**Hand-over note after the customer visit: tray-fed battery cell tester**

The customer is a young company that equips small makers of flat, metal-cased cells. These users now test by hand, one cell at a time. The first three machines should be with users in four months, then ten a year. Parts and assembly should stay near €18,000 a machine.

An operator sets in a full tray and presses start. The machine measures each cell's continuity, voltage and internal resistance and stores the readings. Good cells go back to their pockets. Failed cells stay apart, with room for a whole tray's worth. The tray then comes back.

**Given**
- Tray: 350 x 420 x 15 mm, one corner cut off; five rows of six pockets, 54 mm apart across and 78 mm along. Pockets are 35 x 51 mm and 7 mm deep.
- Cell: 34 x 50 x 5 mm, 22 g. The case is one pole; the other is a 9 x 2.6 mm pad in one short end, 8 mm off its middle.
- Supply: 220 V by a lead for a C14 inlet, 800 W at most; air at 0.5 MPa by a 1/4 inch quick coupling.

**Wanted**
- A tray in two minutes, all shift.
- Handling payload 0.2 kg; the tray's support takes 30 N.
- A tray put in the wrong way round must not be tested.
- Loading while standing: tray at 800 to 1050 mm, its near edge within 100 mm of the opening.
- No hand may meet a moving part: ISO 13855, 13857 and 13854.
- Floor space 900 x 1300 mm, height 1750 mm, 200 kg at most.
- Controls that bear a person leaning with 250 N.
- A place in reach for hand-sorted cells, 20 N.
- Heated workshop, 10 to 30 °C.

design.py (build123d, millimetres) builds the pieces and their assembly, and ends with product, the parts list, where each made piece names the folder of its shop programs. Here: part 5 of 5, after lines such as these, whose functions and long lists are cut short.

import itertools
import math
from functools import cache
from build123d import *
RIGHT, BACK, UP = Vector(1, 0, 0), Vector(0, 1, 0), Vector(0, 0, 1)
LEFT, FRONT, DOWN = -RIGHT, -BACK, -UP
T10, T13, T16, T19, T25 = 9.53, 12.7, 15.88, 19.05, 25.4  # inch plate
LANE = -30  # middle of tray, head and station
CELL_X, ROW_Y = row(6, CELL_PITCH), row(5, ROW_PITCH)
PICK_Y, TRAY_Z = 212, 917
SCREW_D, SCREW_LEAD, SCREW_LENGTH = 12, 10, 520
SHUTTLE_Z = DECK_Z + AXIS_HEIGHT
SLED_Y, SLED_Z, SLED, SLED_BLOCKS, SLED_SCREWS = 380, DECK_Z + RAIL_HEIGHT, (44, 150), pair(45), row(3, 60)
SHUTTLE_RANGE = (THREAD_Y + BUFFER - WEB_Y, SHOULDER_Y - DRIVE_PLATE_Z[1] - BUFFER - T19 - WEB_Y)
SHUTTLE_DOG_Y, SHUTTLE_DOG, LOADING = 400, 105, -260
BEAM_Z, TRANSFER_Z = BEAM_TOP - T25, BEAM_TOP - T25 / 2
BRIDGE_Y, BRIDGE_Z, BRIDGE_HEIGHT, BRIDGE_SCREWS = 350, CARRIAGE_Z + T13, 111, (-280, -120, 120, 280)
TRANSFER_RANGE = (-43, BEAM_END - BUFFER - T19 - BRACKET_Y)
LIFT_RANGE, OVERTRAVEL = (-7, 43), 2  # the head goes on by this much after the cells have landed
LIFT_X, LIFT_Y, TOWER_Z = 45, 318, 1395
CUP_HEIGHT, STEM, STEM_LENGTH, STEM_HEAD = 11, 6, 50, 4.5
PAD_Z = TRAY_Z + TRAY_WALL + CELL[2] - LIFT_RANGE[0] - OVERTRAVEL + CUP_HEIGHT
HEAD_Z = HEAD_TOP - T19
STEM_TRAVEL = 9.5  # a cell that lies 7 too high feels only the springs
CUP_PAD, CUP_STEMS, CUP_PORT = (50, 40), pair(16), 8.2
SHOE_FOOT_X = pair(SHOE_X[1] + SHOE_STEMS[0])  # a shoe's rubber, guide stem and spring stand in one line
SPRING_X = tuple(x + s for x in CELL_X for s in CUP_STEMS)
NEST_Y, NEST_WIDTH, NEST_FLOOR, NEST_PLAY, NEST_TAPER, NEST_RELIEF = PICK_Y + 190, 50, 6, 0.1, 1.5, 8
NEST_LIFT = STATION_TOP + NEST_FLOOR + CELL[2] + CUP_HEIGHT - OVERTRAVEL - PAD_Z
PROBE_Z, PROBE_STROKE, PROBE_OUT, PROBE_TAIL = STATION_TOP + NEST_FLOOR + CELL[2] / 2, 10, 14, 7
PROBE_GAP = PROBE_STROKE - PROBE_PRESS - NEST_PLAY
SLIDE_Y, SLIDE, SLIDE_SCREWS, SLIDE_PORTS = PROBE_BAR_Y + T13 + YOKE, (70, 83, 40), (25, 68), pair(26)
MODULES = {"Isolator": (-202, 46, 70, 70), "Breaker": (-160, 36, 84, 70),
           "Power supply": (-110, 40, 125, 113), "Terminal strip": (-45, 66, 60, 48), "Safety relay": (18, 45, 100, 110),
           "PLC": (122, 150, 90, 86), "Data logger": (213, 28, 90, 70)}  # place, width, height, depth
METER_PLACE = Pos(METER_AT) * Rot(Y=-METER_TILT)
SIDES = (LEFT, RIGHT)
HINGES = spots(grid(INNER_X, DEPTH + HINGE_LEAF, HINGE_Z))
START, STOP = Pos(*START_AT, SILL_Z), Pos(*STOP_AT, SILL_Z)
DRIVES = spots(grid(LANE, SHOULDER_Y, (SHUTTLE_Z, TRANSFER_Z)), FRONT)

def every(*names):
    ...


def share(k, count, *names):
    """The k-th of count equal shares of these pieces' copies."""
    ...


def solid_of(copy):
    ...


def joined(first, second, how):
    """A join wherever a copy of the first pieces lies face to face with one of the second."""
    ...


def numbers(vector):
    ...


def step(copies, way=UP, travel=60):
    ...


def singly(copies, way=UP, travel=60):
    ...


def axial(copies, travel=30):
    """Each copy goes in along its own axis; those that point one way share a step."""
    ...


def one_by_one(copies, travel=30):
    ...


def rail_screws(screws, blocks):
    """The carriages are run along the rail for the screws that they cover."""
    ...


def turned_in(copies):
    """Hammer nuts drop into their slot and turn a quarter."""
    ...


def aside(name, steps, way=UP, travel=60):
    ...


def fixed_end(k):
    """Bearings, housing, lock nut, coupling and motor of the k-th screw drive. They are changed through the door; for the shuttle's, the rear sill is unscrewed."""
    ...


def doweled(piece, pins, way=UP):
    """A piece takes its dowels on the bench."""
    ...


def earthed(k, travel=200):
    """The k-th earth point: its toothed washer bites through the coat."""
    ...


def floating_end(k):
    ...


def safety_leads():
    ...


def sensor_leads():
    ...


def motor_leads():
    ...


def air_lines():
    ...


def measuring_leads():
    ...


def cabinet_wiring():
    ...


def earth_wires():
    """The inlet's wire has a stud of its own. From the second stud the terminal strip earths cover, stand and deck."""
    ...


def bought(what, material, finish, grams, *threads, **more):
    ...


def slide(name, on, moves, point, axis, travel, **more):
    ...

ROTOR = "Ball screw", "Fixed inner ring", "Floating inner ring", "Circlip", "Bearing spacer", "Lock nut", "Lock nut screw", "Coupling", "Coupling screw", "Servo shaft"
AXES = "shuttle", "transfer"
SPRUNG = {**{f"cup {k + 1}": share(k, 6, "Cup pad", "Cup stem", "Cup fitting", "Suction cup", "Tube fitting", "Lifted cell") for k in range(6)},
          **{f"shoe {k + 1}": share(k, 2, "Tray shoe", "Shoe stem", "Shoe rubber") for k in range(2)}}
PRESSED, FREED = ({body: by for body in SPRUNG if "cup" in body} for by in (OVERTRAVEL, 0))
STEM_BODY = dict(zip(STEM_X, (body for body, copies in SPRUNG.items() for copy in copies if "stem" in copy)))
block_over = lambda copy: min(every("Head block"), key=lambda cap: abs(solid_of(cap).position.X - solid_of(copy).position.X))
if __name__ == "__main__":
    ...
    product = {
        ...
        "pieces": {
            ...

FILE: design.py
            **dict.fromkeys(("Cabinet grommet", "Console grommet"), bought("slit push-in cable entry grommet with strain relief, 32 mm hole, four cables of 3 to 8", "rubber", "black rubber", 7, flexible=True)),
            "Deck grommet": bought("slit quick-fit rubber grommet with a cone, 30 mm hole, 24 bore, 1/2 inch plate", "rubber", "black rubber", 7, flexible=True),
            "Hose grommet": bought("slit quick-fit rubber grommet with a cone, 20 mm hole, 14 bore, 1/2 inch plate", "rubber", "black rubber", 4, flexible=True),
            "DIN rail": bought("DIN rail 35 x 7.5, 460 long", "steel", "zinc steel", 160),
            "Isolator": bought("isolator switch, 2-pole 16 A 250 V, DIN rail clip, with knob", "PA6", "grey plastic", 160),
            "Breaker": bought("circuit breaker C6, 2-pole 250 V, DIN rail clip", "PA6", "white plastic", 220),
            "Power supply": bought("power supply 220 V to 24 V 5 A, 120 W, DIN rail clip", "aluminium", "aluminium", 600),
            "Terminal strip": bought("terminal strip, twelve ways of three poles with earth, DIN rail clip", "PA6", "grey plastic", 120),
            "Safety relay": bought("safety relay 24 V: three two-channel inputs, monitored reset, feedback loop, three two-channel outputs, DIN rail clip", "PA6", "yellow plastic", 320),
            "PLC": bought("PLC 24 V, 32 inputs, 24 outputs, two pulse outputs, DIN rail clip", "PC-ABS", "dark grey plastic", 650),
            "Data logger": bought("serial data logger 24 V, DIN rail clip", "PC-ABS", "blue plastic", 120),
            "Servo driver": bought("servo driver 200 W, 220 V, 1.6 A, 5.8 A peak, with two-channel safe torque off and dynamic brake", "aluminium", "light grey paint", 800),
            "Mains filter": bought("mains filter 250 V 6 A", "steel", "zinc steel", 200),
            "Mains inlet": bought("IEC appliance inlet C14, 10 A, screwed", "PA6", "black plastic", 12),
            "Toothed washer": bought("toothed lock washer DIN 6797 A 4.3", "spring steel", "zinc steel", 0.11),
            "Earth tag": bought("ring terminal M4 for the earth wire", "copper", "tin", 1),
        },
        "bodies": {
            "frame": ["Deck-1"],
            "shuttle": every("Tray plate", "Shuttle block", "Shuttle foot", "Shuttle block screw", "Shuttle cheek", "Cheek screw", "Nut web", "Web screw",
                             "Tray plate screw", "Tray guide", "Tray stop", "Locator screw", "Tray pin", "Tray pin screw", "Shuttle dog",
                             "Cell tray", "Test cell") + share(0, 2, "Ball nut", "Nut screw", "Dog screw"),
            "gantry": every("Carriage plate", "Transfer block", "Carriage screw", "Nut bracket", "Nut bracket screw", "Bridge plate", "Bridge screw", "Bridge dowel", "Tower plate",
                            "Tower top", "Tower screw", "Tower tie screw", "Lift cylinder", "Lift reed switch", "Cylinder screw", "Ejector bank", "Ejector screw",
                            "Ball bush", "Bush screw", "Transfer dog", "Bridge brace", "Brace screw") + share(1, 2, "Ball nut", "Nut screw", "Dog screw") + share(0, 2, "Flow control"),
            "head": every("Head bar", "Piston rod", "Push rod", "Push rod shim", "Push rod stud", "Push rod screw", "Guide shaft", "Shaft screw", "Stop collar", "Collar screw",
                          "Block rail", "Block rail screw", "Head block", "Head block screw", "Stem spring", "Shoe spring"),
            "probes": every("Slide table", "Probe yoke", "Yoke screw", "Yoke dowel", "Probe bar", "Probe bar screw", "Test probe"),
            **{f"{axis} rotor": share(k, 2, *ROTOR) for k, axis in enumerate(AXES)},
            **SPRUNG,
            "door": every("Rear door", "Door leaf", "Door screw", "Door nut", "Door magnet", "Catch strike", "Door knob", "Door fitting screw"),
            "start button": ["Start button-1"],
            "stop button": ["Stop mushroom-1"],
        },
        "joints": [
            slide("shuttle", "frame", "shuttle", (LANE, SLED_Y, SHUTTLE_Z), BACK, SHUTTLE_RANGE, after={"lift": LIFT_RANGE[1]}),
            slide("transfer", "frame", "gantry", (LANE, BRIDGE_Y, TRANSFER_Z), BACK, TRANSFER_RANGE, after={"lift": LIFT_RANGE[1]}),
            slide("lift", "gantry", "head", (LIFT_X, LIFT_Y, BRIDGE_Z), UP, LIFT_RANGE, after=PRESSED),  # the cells push the cups back as they land
            slide("probe", "frame", "probes", (LANE, SLIDE_Y, PROBE_Z), FRONT, (0, PROBE_STROKE)),
            *({"name": f"{axis} screw", "type": "hinge", "on": "frame", "moves": f"{axis} rotor", "at": numbers(place.position), "axis": numbers(BACK)} for axis, place in zip(AXES, DRIVES)),
            *(slide(body, "head", body, solid_of(copies[0]).position, UP, (0, STEM_TRAVEL)) for body, copies in SPRUNG.items()),
            {"name": "door", "type": "hinge", "on": "frame", "moves": "door", "at": numbers(HINGES[0].position), "axis": numbers(DOWN), "range": [0, 180],
             "holds_by": ["Door catch-1", "Catch strike-1"]},
            slide("start", "frame", "start button", START.position, DOWN, (0, 2.5)),
            slide("emergency stop", "frame", "stop button", STOP.position, DOWN, (0, 5)),
        ],
        "stops": [
            {"joint": "shuttle", "at": SHUTTLE_RANGE[0], "between": ["Nut web-1", "Front buffer-1"]},
            {"joint": "shuttle", "at": SHUTTLE_RANGE[1], "between": ["Nut web-1", "Rear buffer-1"]},
            {"joint": "transfer", "at": TRANSFER_RANGE[0], "between": ["Carriage plate-1", "Front buffer-3"]},
            {"joint": "transfer", "at": TRANSFER_RANGE[1], "between": ["Nut bracket-1", "Rear buffer-3"]},
            {"joint": "lift", "at": LIFT_RANGE[0], "between": ["Stop collar-1", "Ball bush-1"]},
            {"joint": "lift", "at": LIFT_RANGE[1], "between": ["Piston rod-1", "Lift cylinder-1"]},
            *({"joint": "probe", "at": end, "between": ["Slide table-1", "Slide body-1"]} for end in (0, PROBE_STROKE)),
            *({"joint": body, "at": 0, "between": [copies[1], "Head bar-1"]} for body, copies in SPRUNG.items()),
            *({"joint": body, "at": STEM_TRAVEL, "between": [copies[1], block_over(copies[1])]} for body, copies in SPRUNG.items()),
            {"joint": "door", "at": 0, "between": ["Rear door-1", "Corner bracket-19"]},
            {"joint": "door", "at": 180, "between": ["Door leaf-1", "Frame leaf-1"]},
        ],
        "couples": [{"follows": f"{axis} screw", "drive": axis, "ratio": -360 / SCREW_LEAD, "between": share(k, 2, "Ball screw", "Ball nut"), "unit": True} for k, axis in enumerate(AXES)],

        # Servo axes: 0.64 N m, 1.91 at the peak, x 2 pi x 0.9 / 10 mm. Cylinders: 0.5 MPa; the lift raises on its rod side and holds on a pilot check valve.
        # Its down line is reduced to 0.15 MPa: on the landing bolts each bush then bears 5 N m of its 13. The check's pilot is taken ahead of the reducer, at full pressure.
        "drives": [
            {"joint": "shuttle", "by": ["Servo motor-1", "Servo shaft-1"], "rated": 360, "peak": 1080, "speed": 250},
            {"joint": "transfer", "by": ["Servo motor-2", "Servo shaft-2"], "rated": 360, "peak": 1080, "speed": 300},
            {"joint": "lift", "by": ["Lift cylinder-1", "Piston rod-1"], "rated": 206, "peak": 206, "speed": 150},  # it pushes down with only 74
            {"joint": "probe", "by": ["Slide body-1", "Slide table-1"], "rated": 157, "peak": 157, "speed": 50},
        ],
        "tools": [{"on": "Head bar-1", "at": [LANE, PICK_Y, PAD_Z - CUP_HEIGHT], "payload_kg": 0.2}],
        "springs": [{"copy": copy, "from": ["head", [LANE + x, PICK_Y, HEAD_Z]], "to": [STEM_BODY[x], [LANE + x, PICK_Y, PAD_Z + T13]]}
                    for copy, x in zip(every("Stem spring", "Shoe spring"), SPRING_X + SHOE_FOOT_X)],
        "followers": [{"joint": body, "between": [copies[-1], "Cell tray-1"], "toward": -1} for body, copies in SPRUNG.items() if "shoe" in body],
        "joins": [
            *joined(["Stand cross rail", "Stand side rail", "Foot plate"], ["Stand leg"], "weld"),  # MIG
            *joined(["Stand cross rail"], ["Stand side rail"], "weld"),
            *joined(["Stand pad", "Earth lug"], ["Stand cross rail", "Stand side rail"], "weld"),
            *([copy, "DIN rail-1", "snap"] for copy in every(*MODULES)),
            *([copy, "Control chassis-1", "snap"] for copy in every("Cabinet grommet")), ["Console grommet-1", "Console base-1", "snap"],
            *([copy, "Control chassis-1", "press"] for copy in every("Chassis nut", "Inlet nut") + every("Earth stud")[:2]),
            *([copy, "Console base-1", "press"] for copy in every("Hood nut")), ["Earth stud-3", "Control cover-1", "press"],  # clinched before the coat
            *([copy, "Probe bar-1", "press"] for copy in every("Test probe")),
            *([copy, "Station plate-1", "press"] for copy in every("Nest dowel")),
            *([copy, "Deck-1", "press"] for copy in every("Shuttle datum pin")),
            *([copy, "Right beam-1", "press"] for copy in every("Transfer datum pin")),
            *([copy, "Station cheek-2", "press"] for copy in every("Station dowel")),
            *([copy, "Probe yoke-1", "press"] for copy in every("Yoke dowel")),
            *([copy, foot, "press"] for k, foot in enumerate(every("Upright foot")) for copy in share(k, 2, "Foot dowel")),
            *([copy, beam, "press"] for k, beam in enumerate(every("Left beam", "Right beam")) for copy in share(k, 2, "Beam dowel")),
            *([copy, "Bridge plate-1", "press"] for copy in every("Bridge dowel")),
            *joined(["Shoe rubber"], ["Tray shoe"], "glue"),
            *joined(["Legend plate"], ["Console hood"], "glue"),
            ["Touchscreen glass-1", "Touchscreen-1", "glue"], ["Code sheet-1", "Front panel-1", "glue"], ["Work sheet-1", "Side panel-2", "glue"],
            *([copy, "Shelf-1", "rests"] for copy in every("Red tray", "Yellow tray")), ["White tray-1", "Yellow tray-1", "rests"],
            ["Reject bin-1", "Station plate-1", "rests"], ["Cell tray-1", "Tray plate-1", "rests"],
        ],
        # 220 V, 4 A: inlet, isolator, breaker C6, filter, terminal strip; from there both instruments, the 24 V supply and both servo drivers.
        # Earth: inlet to the chassis; chassis to the terminal strip; from there a wire each to cover, stand and deck, and a core in each mains and motor lead.
        # Servo drivers, 1.6 A and 5.8 A at the peak: each has a motor lead of 4 x 0.75 mm2 and an encoder lead, and takes pulses from the PLC.
        # 24 V, 5 A, of which 2.5 A are used: PLC, logger, touchscreen, safety relay, curtain, sensors, valves, ejectors and relay board.
        # Safety relay: stop button, curtain and door switch in. Its own leads, each of two channels and a feedback, go to each driver's safe torque off and to the dump valve.
        #   Mains and encoders stay on, the drivers short their motors to stop them, both cylinders are vented but for the lift's rod side, and the vacuum stays on.
        #   The green button's second contact resets the relay; a further press starts. No beam is blanked, and the shuttle creeps over its last 100 toward the curtain.
        #   The field covers all of the opening between the lower and the upper guard.
        # PLC inputs: start button, tray sensor and pressure switch on their own leads; six axis sensors, bin and height sensors and the slide's reed switches by the sensor box;
        #   six vacuum switches and the lift's reed switches by the cream multicore, which also drives the ejectors. Outputs: valve manifold, relay board.
        #   The probes go in only on the lift's nest switch, the transfer runs only on its top switch, and a broken bin or height beam halts the cycle.
        # Measuring: a wire from each of the 24 probes to the relay board's plugs, four wires on to the meter and four to the continuity tester.
        #   Each of the tester's channels lies between the source and the sense probe of one terminal, so that neither sees the cell's voltage.
        #   Both plus wires of each cell have a fuse of 0.5 A on the board.
        # Air, 0.5 MPa: inlet, filter-regulator, valve manifold; two tubes to each cylinder; the cream hose, from ahead of the dump valve, to the ejectors; a vacuum tube to each cup.
        "cables": [*safety_leads(), *sensor_leads(), *motor_leads(), *air_lines(), *measuring_leads(), *cabinet_wiring(), *earth_wires()],
        "order": [
            {"put": ["Stand leg-1"]}, step(every("Stand cross rail")[:3], RIGHT), step("Stand leg-3", RIGHT), step(every("Stand side rail")[:3], BACK),
            step(every("Stand side rail")[3:], BACK), step("Stand leg-2", BACK), step(every("Stand cross rail")[3:6], BACK), step("Stand leg-4", BACK),
            step("Stand cross rail-7"), step(every("Stand pad"), UP, 20), step("Earth lug-1", FRONT), step(every("Foot plate"), DOWN, 20),
            *(s for k in range(4) for s in aside(f"foot {k + 1}", [step(share(k, 4, "Levelling foot", "Levelling base")), step(f"Foot nut-{k + 1}", UP, 80)], DOWN, 70)),
            *aside("cabinet", [step("Control chassis-1"), *axial(every("Chassis nut", "Inlet nut")), step(every("Earth stud")[:2], RIGHT), *earthed(0), *earthed(1),
                               *one_by_one(every("Cabinet grommet")), *axial(every("DIN rail", "Servo driver", "Mains filter"), 200),
                               *axial(every("DIN rail screw", "Chassis screw")), *axial(every(*MODULES), 200)], LEFT, 260),
            *axial(every("Mains inlet")), *axial(every("Inlet screw")), step("Instrument cradle-1", RIGHT, 320), *one_by_one(every("Pad washer", "Pad screw")),
            step(every("Battery meter", "Meter front", "Meter display", "Meter keys"), METER_PLACE.x_axis.direction, 340),
            step(every("Continuity tester", "Tester front", "Tester keys"), METER_PLACE.x_axis.direction, 360), *axial(every("Instrument screw")),
            *aside("cover", [step("Control cover-1"), step("Earth stud-3", LEFT), *earthed(2)], LEFT, 220), *axial(every("Cover screw")),
            *earthed(3, 60), step(every("Deck shim")),
            *aside("deck", [step("Deck-1"), *one_by_one(every("Deck grommet", "Hose grommet")), *axial(every("Shuttle datum pin")), *earthed(4)]),
            *axial(every("Deck washer")), *axial(every("Deck screw")),
            *(step(share(k, 2, "Shuttle rail", "Shuttle block")) for k in (0, 1)), *rail_screws(every("Shuttle rail screw"), every("Shuttle block")),
            *(s for k in (0, 1) for s in aside(f"cheek {k + 1}", [*singly(share(k, 2, "Shuttle foot", "Shuttle cheek")), *axial(share(k, 2, "Cheek screw"))])),
            *axial(every("Shuttle block screw")),
            *aside("shuttle drive", [step(["Ball screw-1", "Ball nut-1"]), step("Nut web-1", BACK, 300), *axial(share(0, 2, "Nut screw")), *floating_end(0)], UP, 140),
            *axial(every("Web screw")), step("Shuttle drive plate-1", BACK, 70), *axial(every("Drive plate screw")), *fixed_end(0), *axial(share(0, 2, "Rear buffer")),
            *aside("front end", [step("Shuttle front plate-1"), step("Front post-1", LEFT), step("Front post-2", RIGHT), *axial(every("Front plate screw"), 65),
                                 *axial(share(0, 2, "Front buffer"))], FRONT), *axial(every("Front post screw"), 100),
            step("Shuttle dog-1", LEFT), *axial(share(0, 2, "Dog screw")),
            *axial(every("Sensor post stud")), step(every("Sensor post")), step("Sensor rail-1", LEFT), *one_by_one(every("Sensor post screw"), 70), *axial(every("Axis sensor")[:3]), *axial(every("Sensor screw")[:3]),
            step(every("Apron post")), *one_by_one(every("Apron post screw"), 70), step("Apron-1"), *axial(every("Apron screw")),
            *axial(every("Side guard", "Front guard")), *axial(every("Guard screw")), step(every("Apron kerb", "Shuttle skirt")), *axial(every("Kerb screw", "Skirt screw")),
            *aside("tray table", [step("Tray plate-1"), step(every("Tray guide", "Tray stop", "Tray pin")), *axial(every("Locator screw", "Tray pin screw"))]),
            *axial(every("Tray plate screw")), step("Cell tray-1"), step(every("Test cell")),  # the tray that the positions are taught to
            *(s for k in (0, 1) for s in aside(f"upright {k + 1}", [*singly(share(k, 2, "Upright", "Upright foot"), -SIDES[k]), *axial(share(k, 2, "Upright screw", "Foot dowel"), 45)])),
            *axial(every("Upright foot screw"), 55), step(every("Hose cleat"), RIGHT), *axial(every("Cleat screw", "Tie point screw")),
            step(every("Valve manifold", "Air unit", "Cable duct", "Sensor box") + share(0, 2, "Lead clip")),
            *one_by_one(every("Unit screw", "Sensor box screw", "Air inlet") + share(0, 2, "Clip screw"), 35),
            *aside("station", [step("Station plate-1"), step("Station cheek-1", LEFT), step("Station cheek-2", RIGHT), *axial(every("Station screw", "Station dowel")),
                               *axial(every("Bin sensor", "Height sensor", "Reflector")), *axial(every("Sensor screw")[6:]),
                               *aside("probe slide", [step(every("Slide body", "Slide table", "Slide reed switch")), *axial(share(1, 2, "Flow control")),
                                                      *doweled("Probe yoke", "Yoke dowel", FRONT), *axial(every("Yoke screw")),
                                                      *aside("probe row", [step("Probe bar-1"), *axial(every("Test probe"))], FRONT),
                                                      *axial(every("Probe bar screw"))]), *axial(every("Slide screw")),
                               step(every("Nest dowel")), step(every("Test nest")), *axial(every("Nest screw", "Board standoff")),
                               step("Relay board-1"), *axial(every("Board screw")),
                               *(s for k in (1, 2) for s in aside(f"landing {k}", [step(f"Landing bolt-{k}"), step(f"Landing nut-{k}", DOWN, 25)], UP, 20)),
                               step("Reject bin-1")], UP, 560), *one_by_one(every("Station foot screw"), 70),
            *(step(f"Beam rest-{k + 1}", -side) for k, side in enumerate(SIDES)), *axial(every("Rest screw"), 35),
            step(every("Column", "Short column")), *axial(every("Column screw"), 35), step("Sensor bar-1"), *axial(every("Sensor bar screw"), 35),
            step("Tray sensor-1", DOWN), *axial(every("Tray sensor screw")),
            *aside("bridge", [
                step("Front beam-1"), step("Left beam-1", LEFT), step("Right beam-1", RIGHT), *axial(every("Tie screw"), 55), *axial(every("Beam dowel", "Transfer datum pin")),
                *(step(share(k, 2, "Transfer rail", "Transfer block")) for k in (0, 1)), *rail_screws(every("Transfer rail screw"), every("Transfer block")),
                *aside("transfer drive", [step(["Ball screw-2", "Ball nut-2"]), step("Nut bracket-1", BACK, 320), *axial(share(1, 2, "Nut screw"))], BACK),
                step("Transfer drive plate-1", BACK, 120), *axial(every("Rear tie screw"), 35), *fixed_end(1), *axial(share(1, 2, "Rear buffer")),
                *floating_end(1), step("Bearing plate-1", FRONT), *axial(every("Bearing plate screw")),
                step(every("Stop block")), *axial(every("Stop block screw"), 65), *axial(share(1, 2, "Front buffer"), 15),
                *axial(every("Axis sensor")[3:]), *axial(every("Sensor screw")[3:6]), *axial(share(1, 2, "Lead clip")), *axial(share(1, 2, "Clip screw")),
                *aside("carriage", [step("Carriage plate-1"), *doweled("Bridge plate", "Bridge dowel"), step(every("Bridge brace")),
                                    *axial(every("Bridge screw", "Brace screw")), step(every("Tower plate"), FRONT),
                                    *aside("cylinder", [step("Tower top-1"), step(every("Lift cylinder", "Piston rod", "Lift reed switch")), *axial(every("Cylinder screw"))]),
                                    *axial(every("Tower screw", "Tower tie screw")), step("Ejector bank-1", LEFT), *axial(every("Ejector screw") + share(0, 2, "Flow control")),
                                    step(every("Ball bush"), UP, 130), step("Transfer dog-1", DOWN), *axial(every("Bush screw") + share(1, 2, "Dog screw"))]),
                *axial(every("Carriage screw", "Nut bracket screw"), 160), *singly(every("Push rod stud", "Push rod"), DOWN, 240),
                *aside("head", [step("Head bar-1"), step("Block rail-1"), *axial(every("Block rail screw")),
                                step(every("Stem spring", "Shoe spring"), DOWN), step(every("Cup pad", "Tray shoe"), DOWN), *axial(every("Cup stem", "Shoe stem"), 65),
                                *(step(share(k, 6, "Cup fitting", "Suction cup"), DOWN, 10) for k in range(6)), *axial(every("Tube fitting"), 10), step(every("Shoe rubber"), DOWN),
                                step(every("Head block")), *axial(every("Head block screw")),
                                step(every("Guide shaft")), *axial(every("Shaft screw"), 35), step(every("Lifted cell"), DOWN)], DOWN, 120),
                step("Push rod shim-1", BACK, 30), *axial(every("Push rod screw"), 40), step(every("Stop collar")), *axial(every("Collar screw"), 12)], UP, 400),
            *axial(every("Beam screw")), *axial(every("Column top screw"), 45),
            *(step(f"Side sill-{k + 1}", side) for k, side in enumerate(SIDES)), step(every("Cross sill")), *axial(every("Sill screw"), 45), step(every("Main post", "Porch post")),
            *(step(share(k, 2, "Porch rail", "Side rail"), side) for k, side in enumerate(SIDES)), step(every("Cross rail")),
            *turned_in(every("Hammer nut")), *one_by_one(every("Corner bracket"), 15), *one_by_one(every("Bracket screw"), 50),
            *(s for k in (0, 1) for s in aside(f"curtain {k + 1}", [step(share(k, 2, "Curtain bar", "Curtain window", "Curtain cap")),
                                                                   *axial(share(k, 2, "Curtain bracket")), *axial(share(k, 2, "Curtain screw"))], FRONT)),
            *axial(every("Curtain post screw")), step(every("Door switch", "Door catch"), RIGHT), *axial(every("Door switch screw", "Door catch screw")),
            step("Shelf-1", FRONT), *axial(every("Shelf post washer", "Shelf washer")), *axial(every("Shelf post screw", "Shelf screw")),
            *aside("front pane", [step("Front panel-1"), step(every("Touchscreen", "Touchscreen glass"), FRONT), *axial(every("Screen screw")), step("Code sheet-1", FRONT)], FRONT),
            *axial(every("Front panel washer")), *axial(every("Front panel screw")),
            *axial(every("Side panel", "Porch panel")), *axial(every("Pane screw")), step("Work sheet-1", RIGHT),
            *aside("door", [step("Rear door-1"), *(step(share(k, 2, "Frame leaf", "Door leaf"), BACK) for k in (0, 1)), *axial(every("Door screw")), *axial(every("Door nut")),
                            *axial(every("Door magnet", "Catch strike", "Door knob")), *axial(every("Door fitting screw"))], BACK), *axial(every("Hinge screw")),
            step("Roof-1"), *axial(every("Roof washer")), *axial(every("Roof screw")),
            *aside("console", [step("Console base-1"), *axial(every("Hood nut", "Console grommet")), step(every("Console arm")), *axial(every("Floor screw"))], FRONT),
            *axial(every("Console screw", "Arm screw"), 35),
            *aside("hood", [step("Console hood-1"), step(every("Start body", "Start button")), step(every("Stop body", "Stop mushroom")), *axial(every("Start nut", "Stop nut"), 60),
                            step("Stop contacts-1", DOWN), step(every("Legend plate"))], UP, 70), *axial(every("Hood screw")),
            *axial(every("Lower guard")), *axial(every("Lower guard washer")), *axial(every("Lower guard screw")),
            *axial(every("Upper guard")), *axial(every("Upper guard washer")), *axial(every("Upper guard screw")),
            step(every("Red tray", "Yellow tray"), UP, 20), step("White tray-1", UP, 20),
        ],
        "show": [
            {"move": {"lift": LIFT_RANGE[1]}, "seconds": 0.4},
            {"move": {"transfer": NEST_Y - PICK_Y}, "seconds": 0.8},
            {"move": {"lift": NEST_LIFT + OVERTRAVEL}, "seconds": 0.2},
            {"move": {"lift": NEST_LIFT, **PRESSED}, "seconds": 0.1},
            {"move": {"probe": PROBE_GAP}, "seconds": 0.3},
            {"move": {"shuttle": LOADING}, "seconds": 1.3},
            {"move": {"shuttle": 0}, "seconds": 1.3},
            {"move": {"probe": 0}, "seconds": 0.3},
            {"move": {"lift": LIFT_RANGE[1], **FREED}, "seconds": 0.3},
            {"move": {"transfer": 0}, "seconds": 0.8},
            {"move": {"lift": LIFT_RANGE[0] + OVERTRAVEL}, "seconds": 0.4},
            {"move": {"lift": LIFT_RANGE[0], **PRESSED}, "seconds": 0.1},
            {"move": {"lift": 0, **FREED}, "seconds": 0.1},
        ],
        "carries": [{"on": ["Tray plate-1"], "newtons": 30}, {"on": ["Shelf-1"], "newtons": 20}, {"on": ["Console hood-1"], "newtons": 250}],
        "spec": {"size": [780, 1150, 1560], "grams": 155000, "volts": 220, "watts": 800,
                 "flows": [{"of": "air", "bar": 0.6, "bore": 1.8, "in": [LANE + CELL_X[0], PICK_Y, PAD_Z - 5],  # a vacuum of 0.6 bar, through one pad of six
                            "out": [LANE + CELL_X[0], PICK_Y + CUP_PAD[1] / 2 + 14, PAD_Z + CUP_PORT]}]},
    }
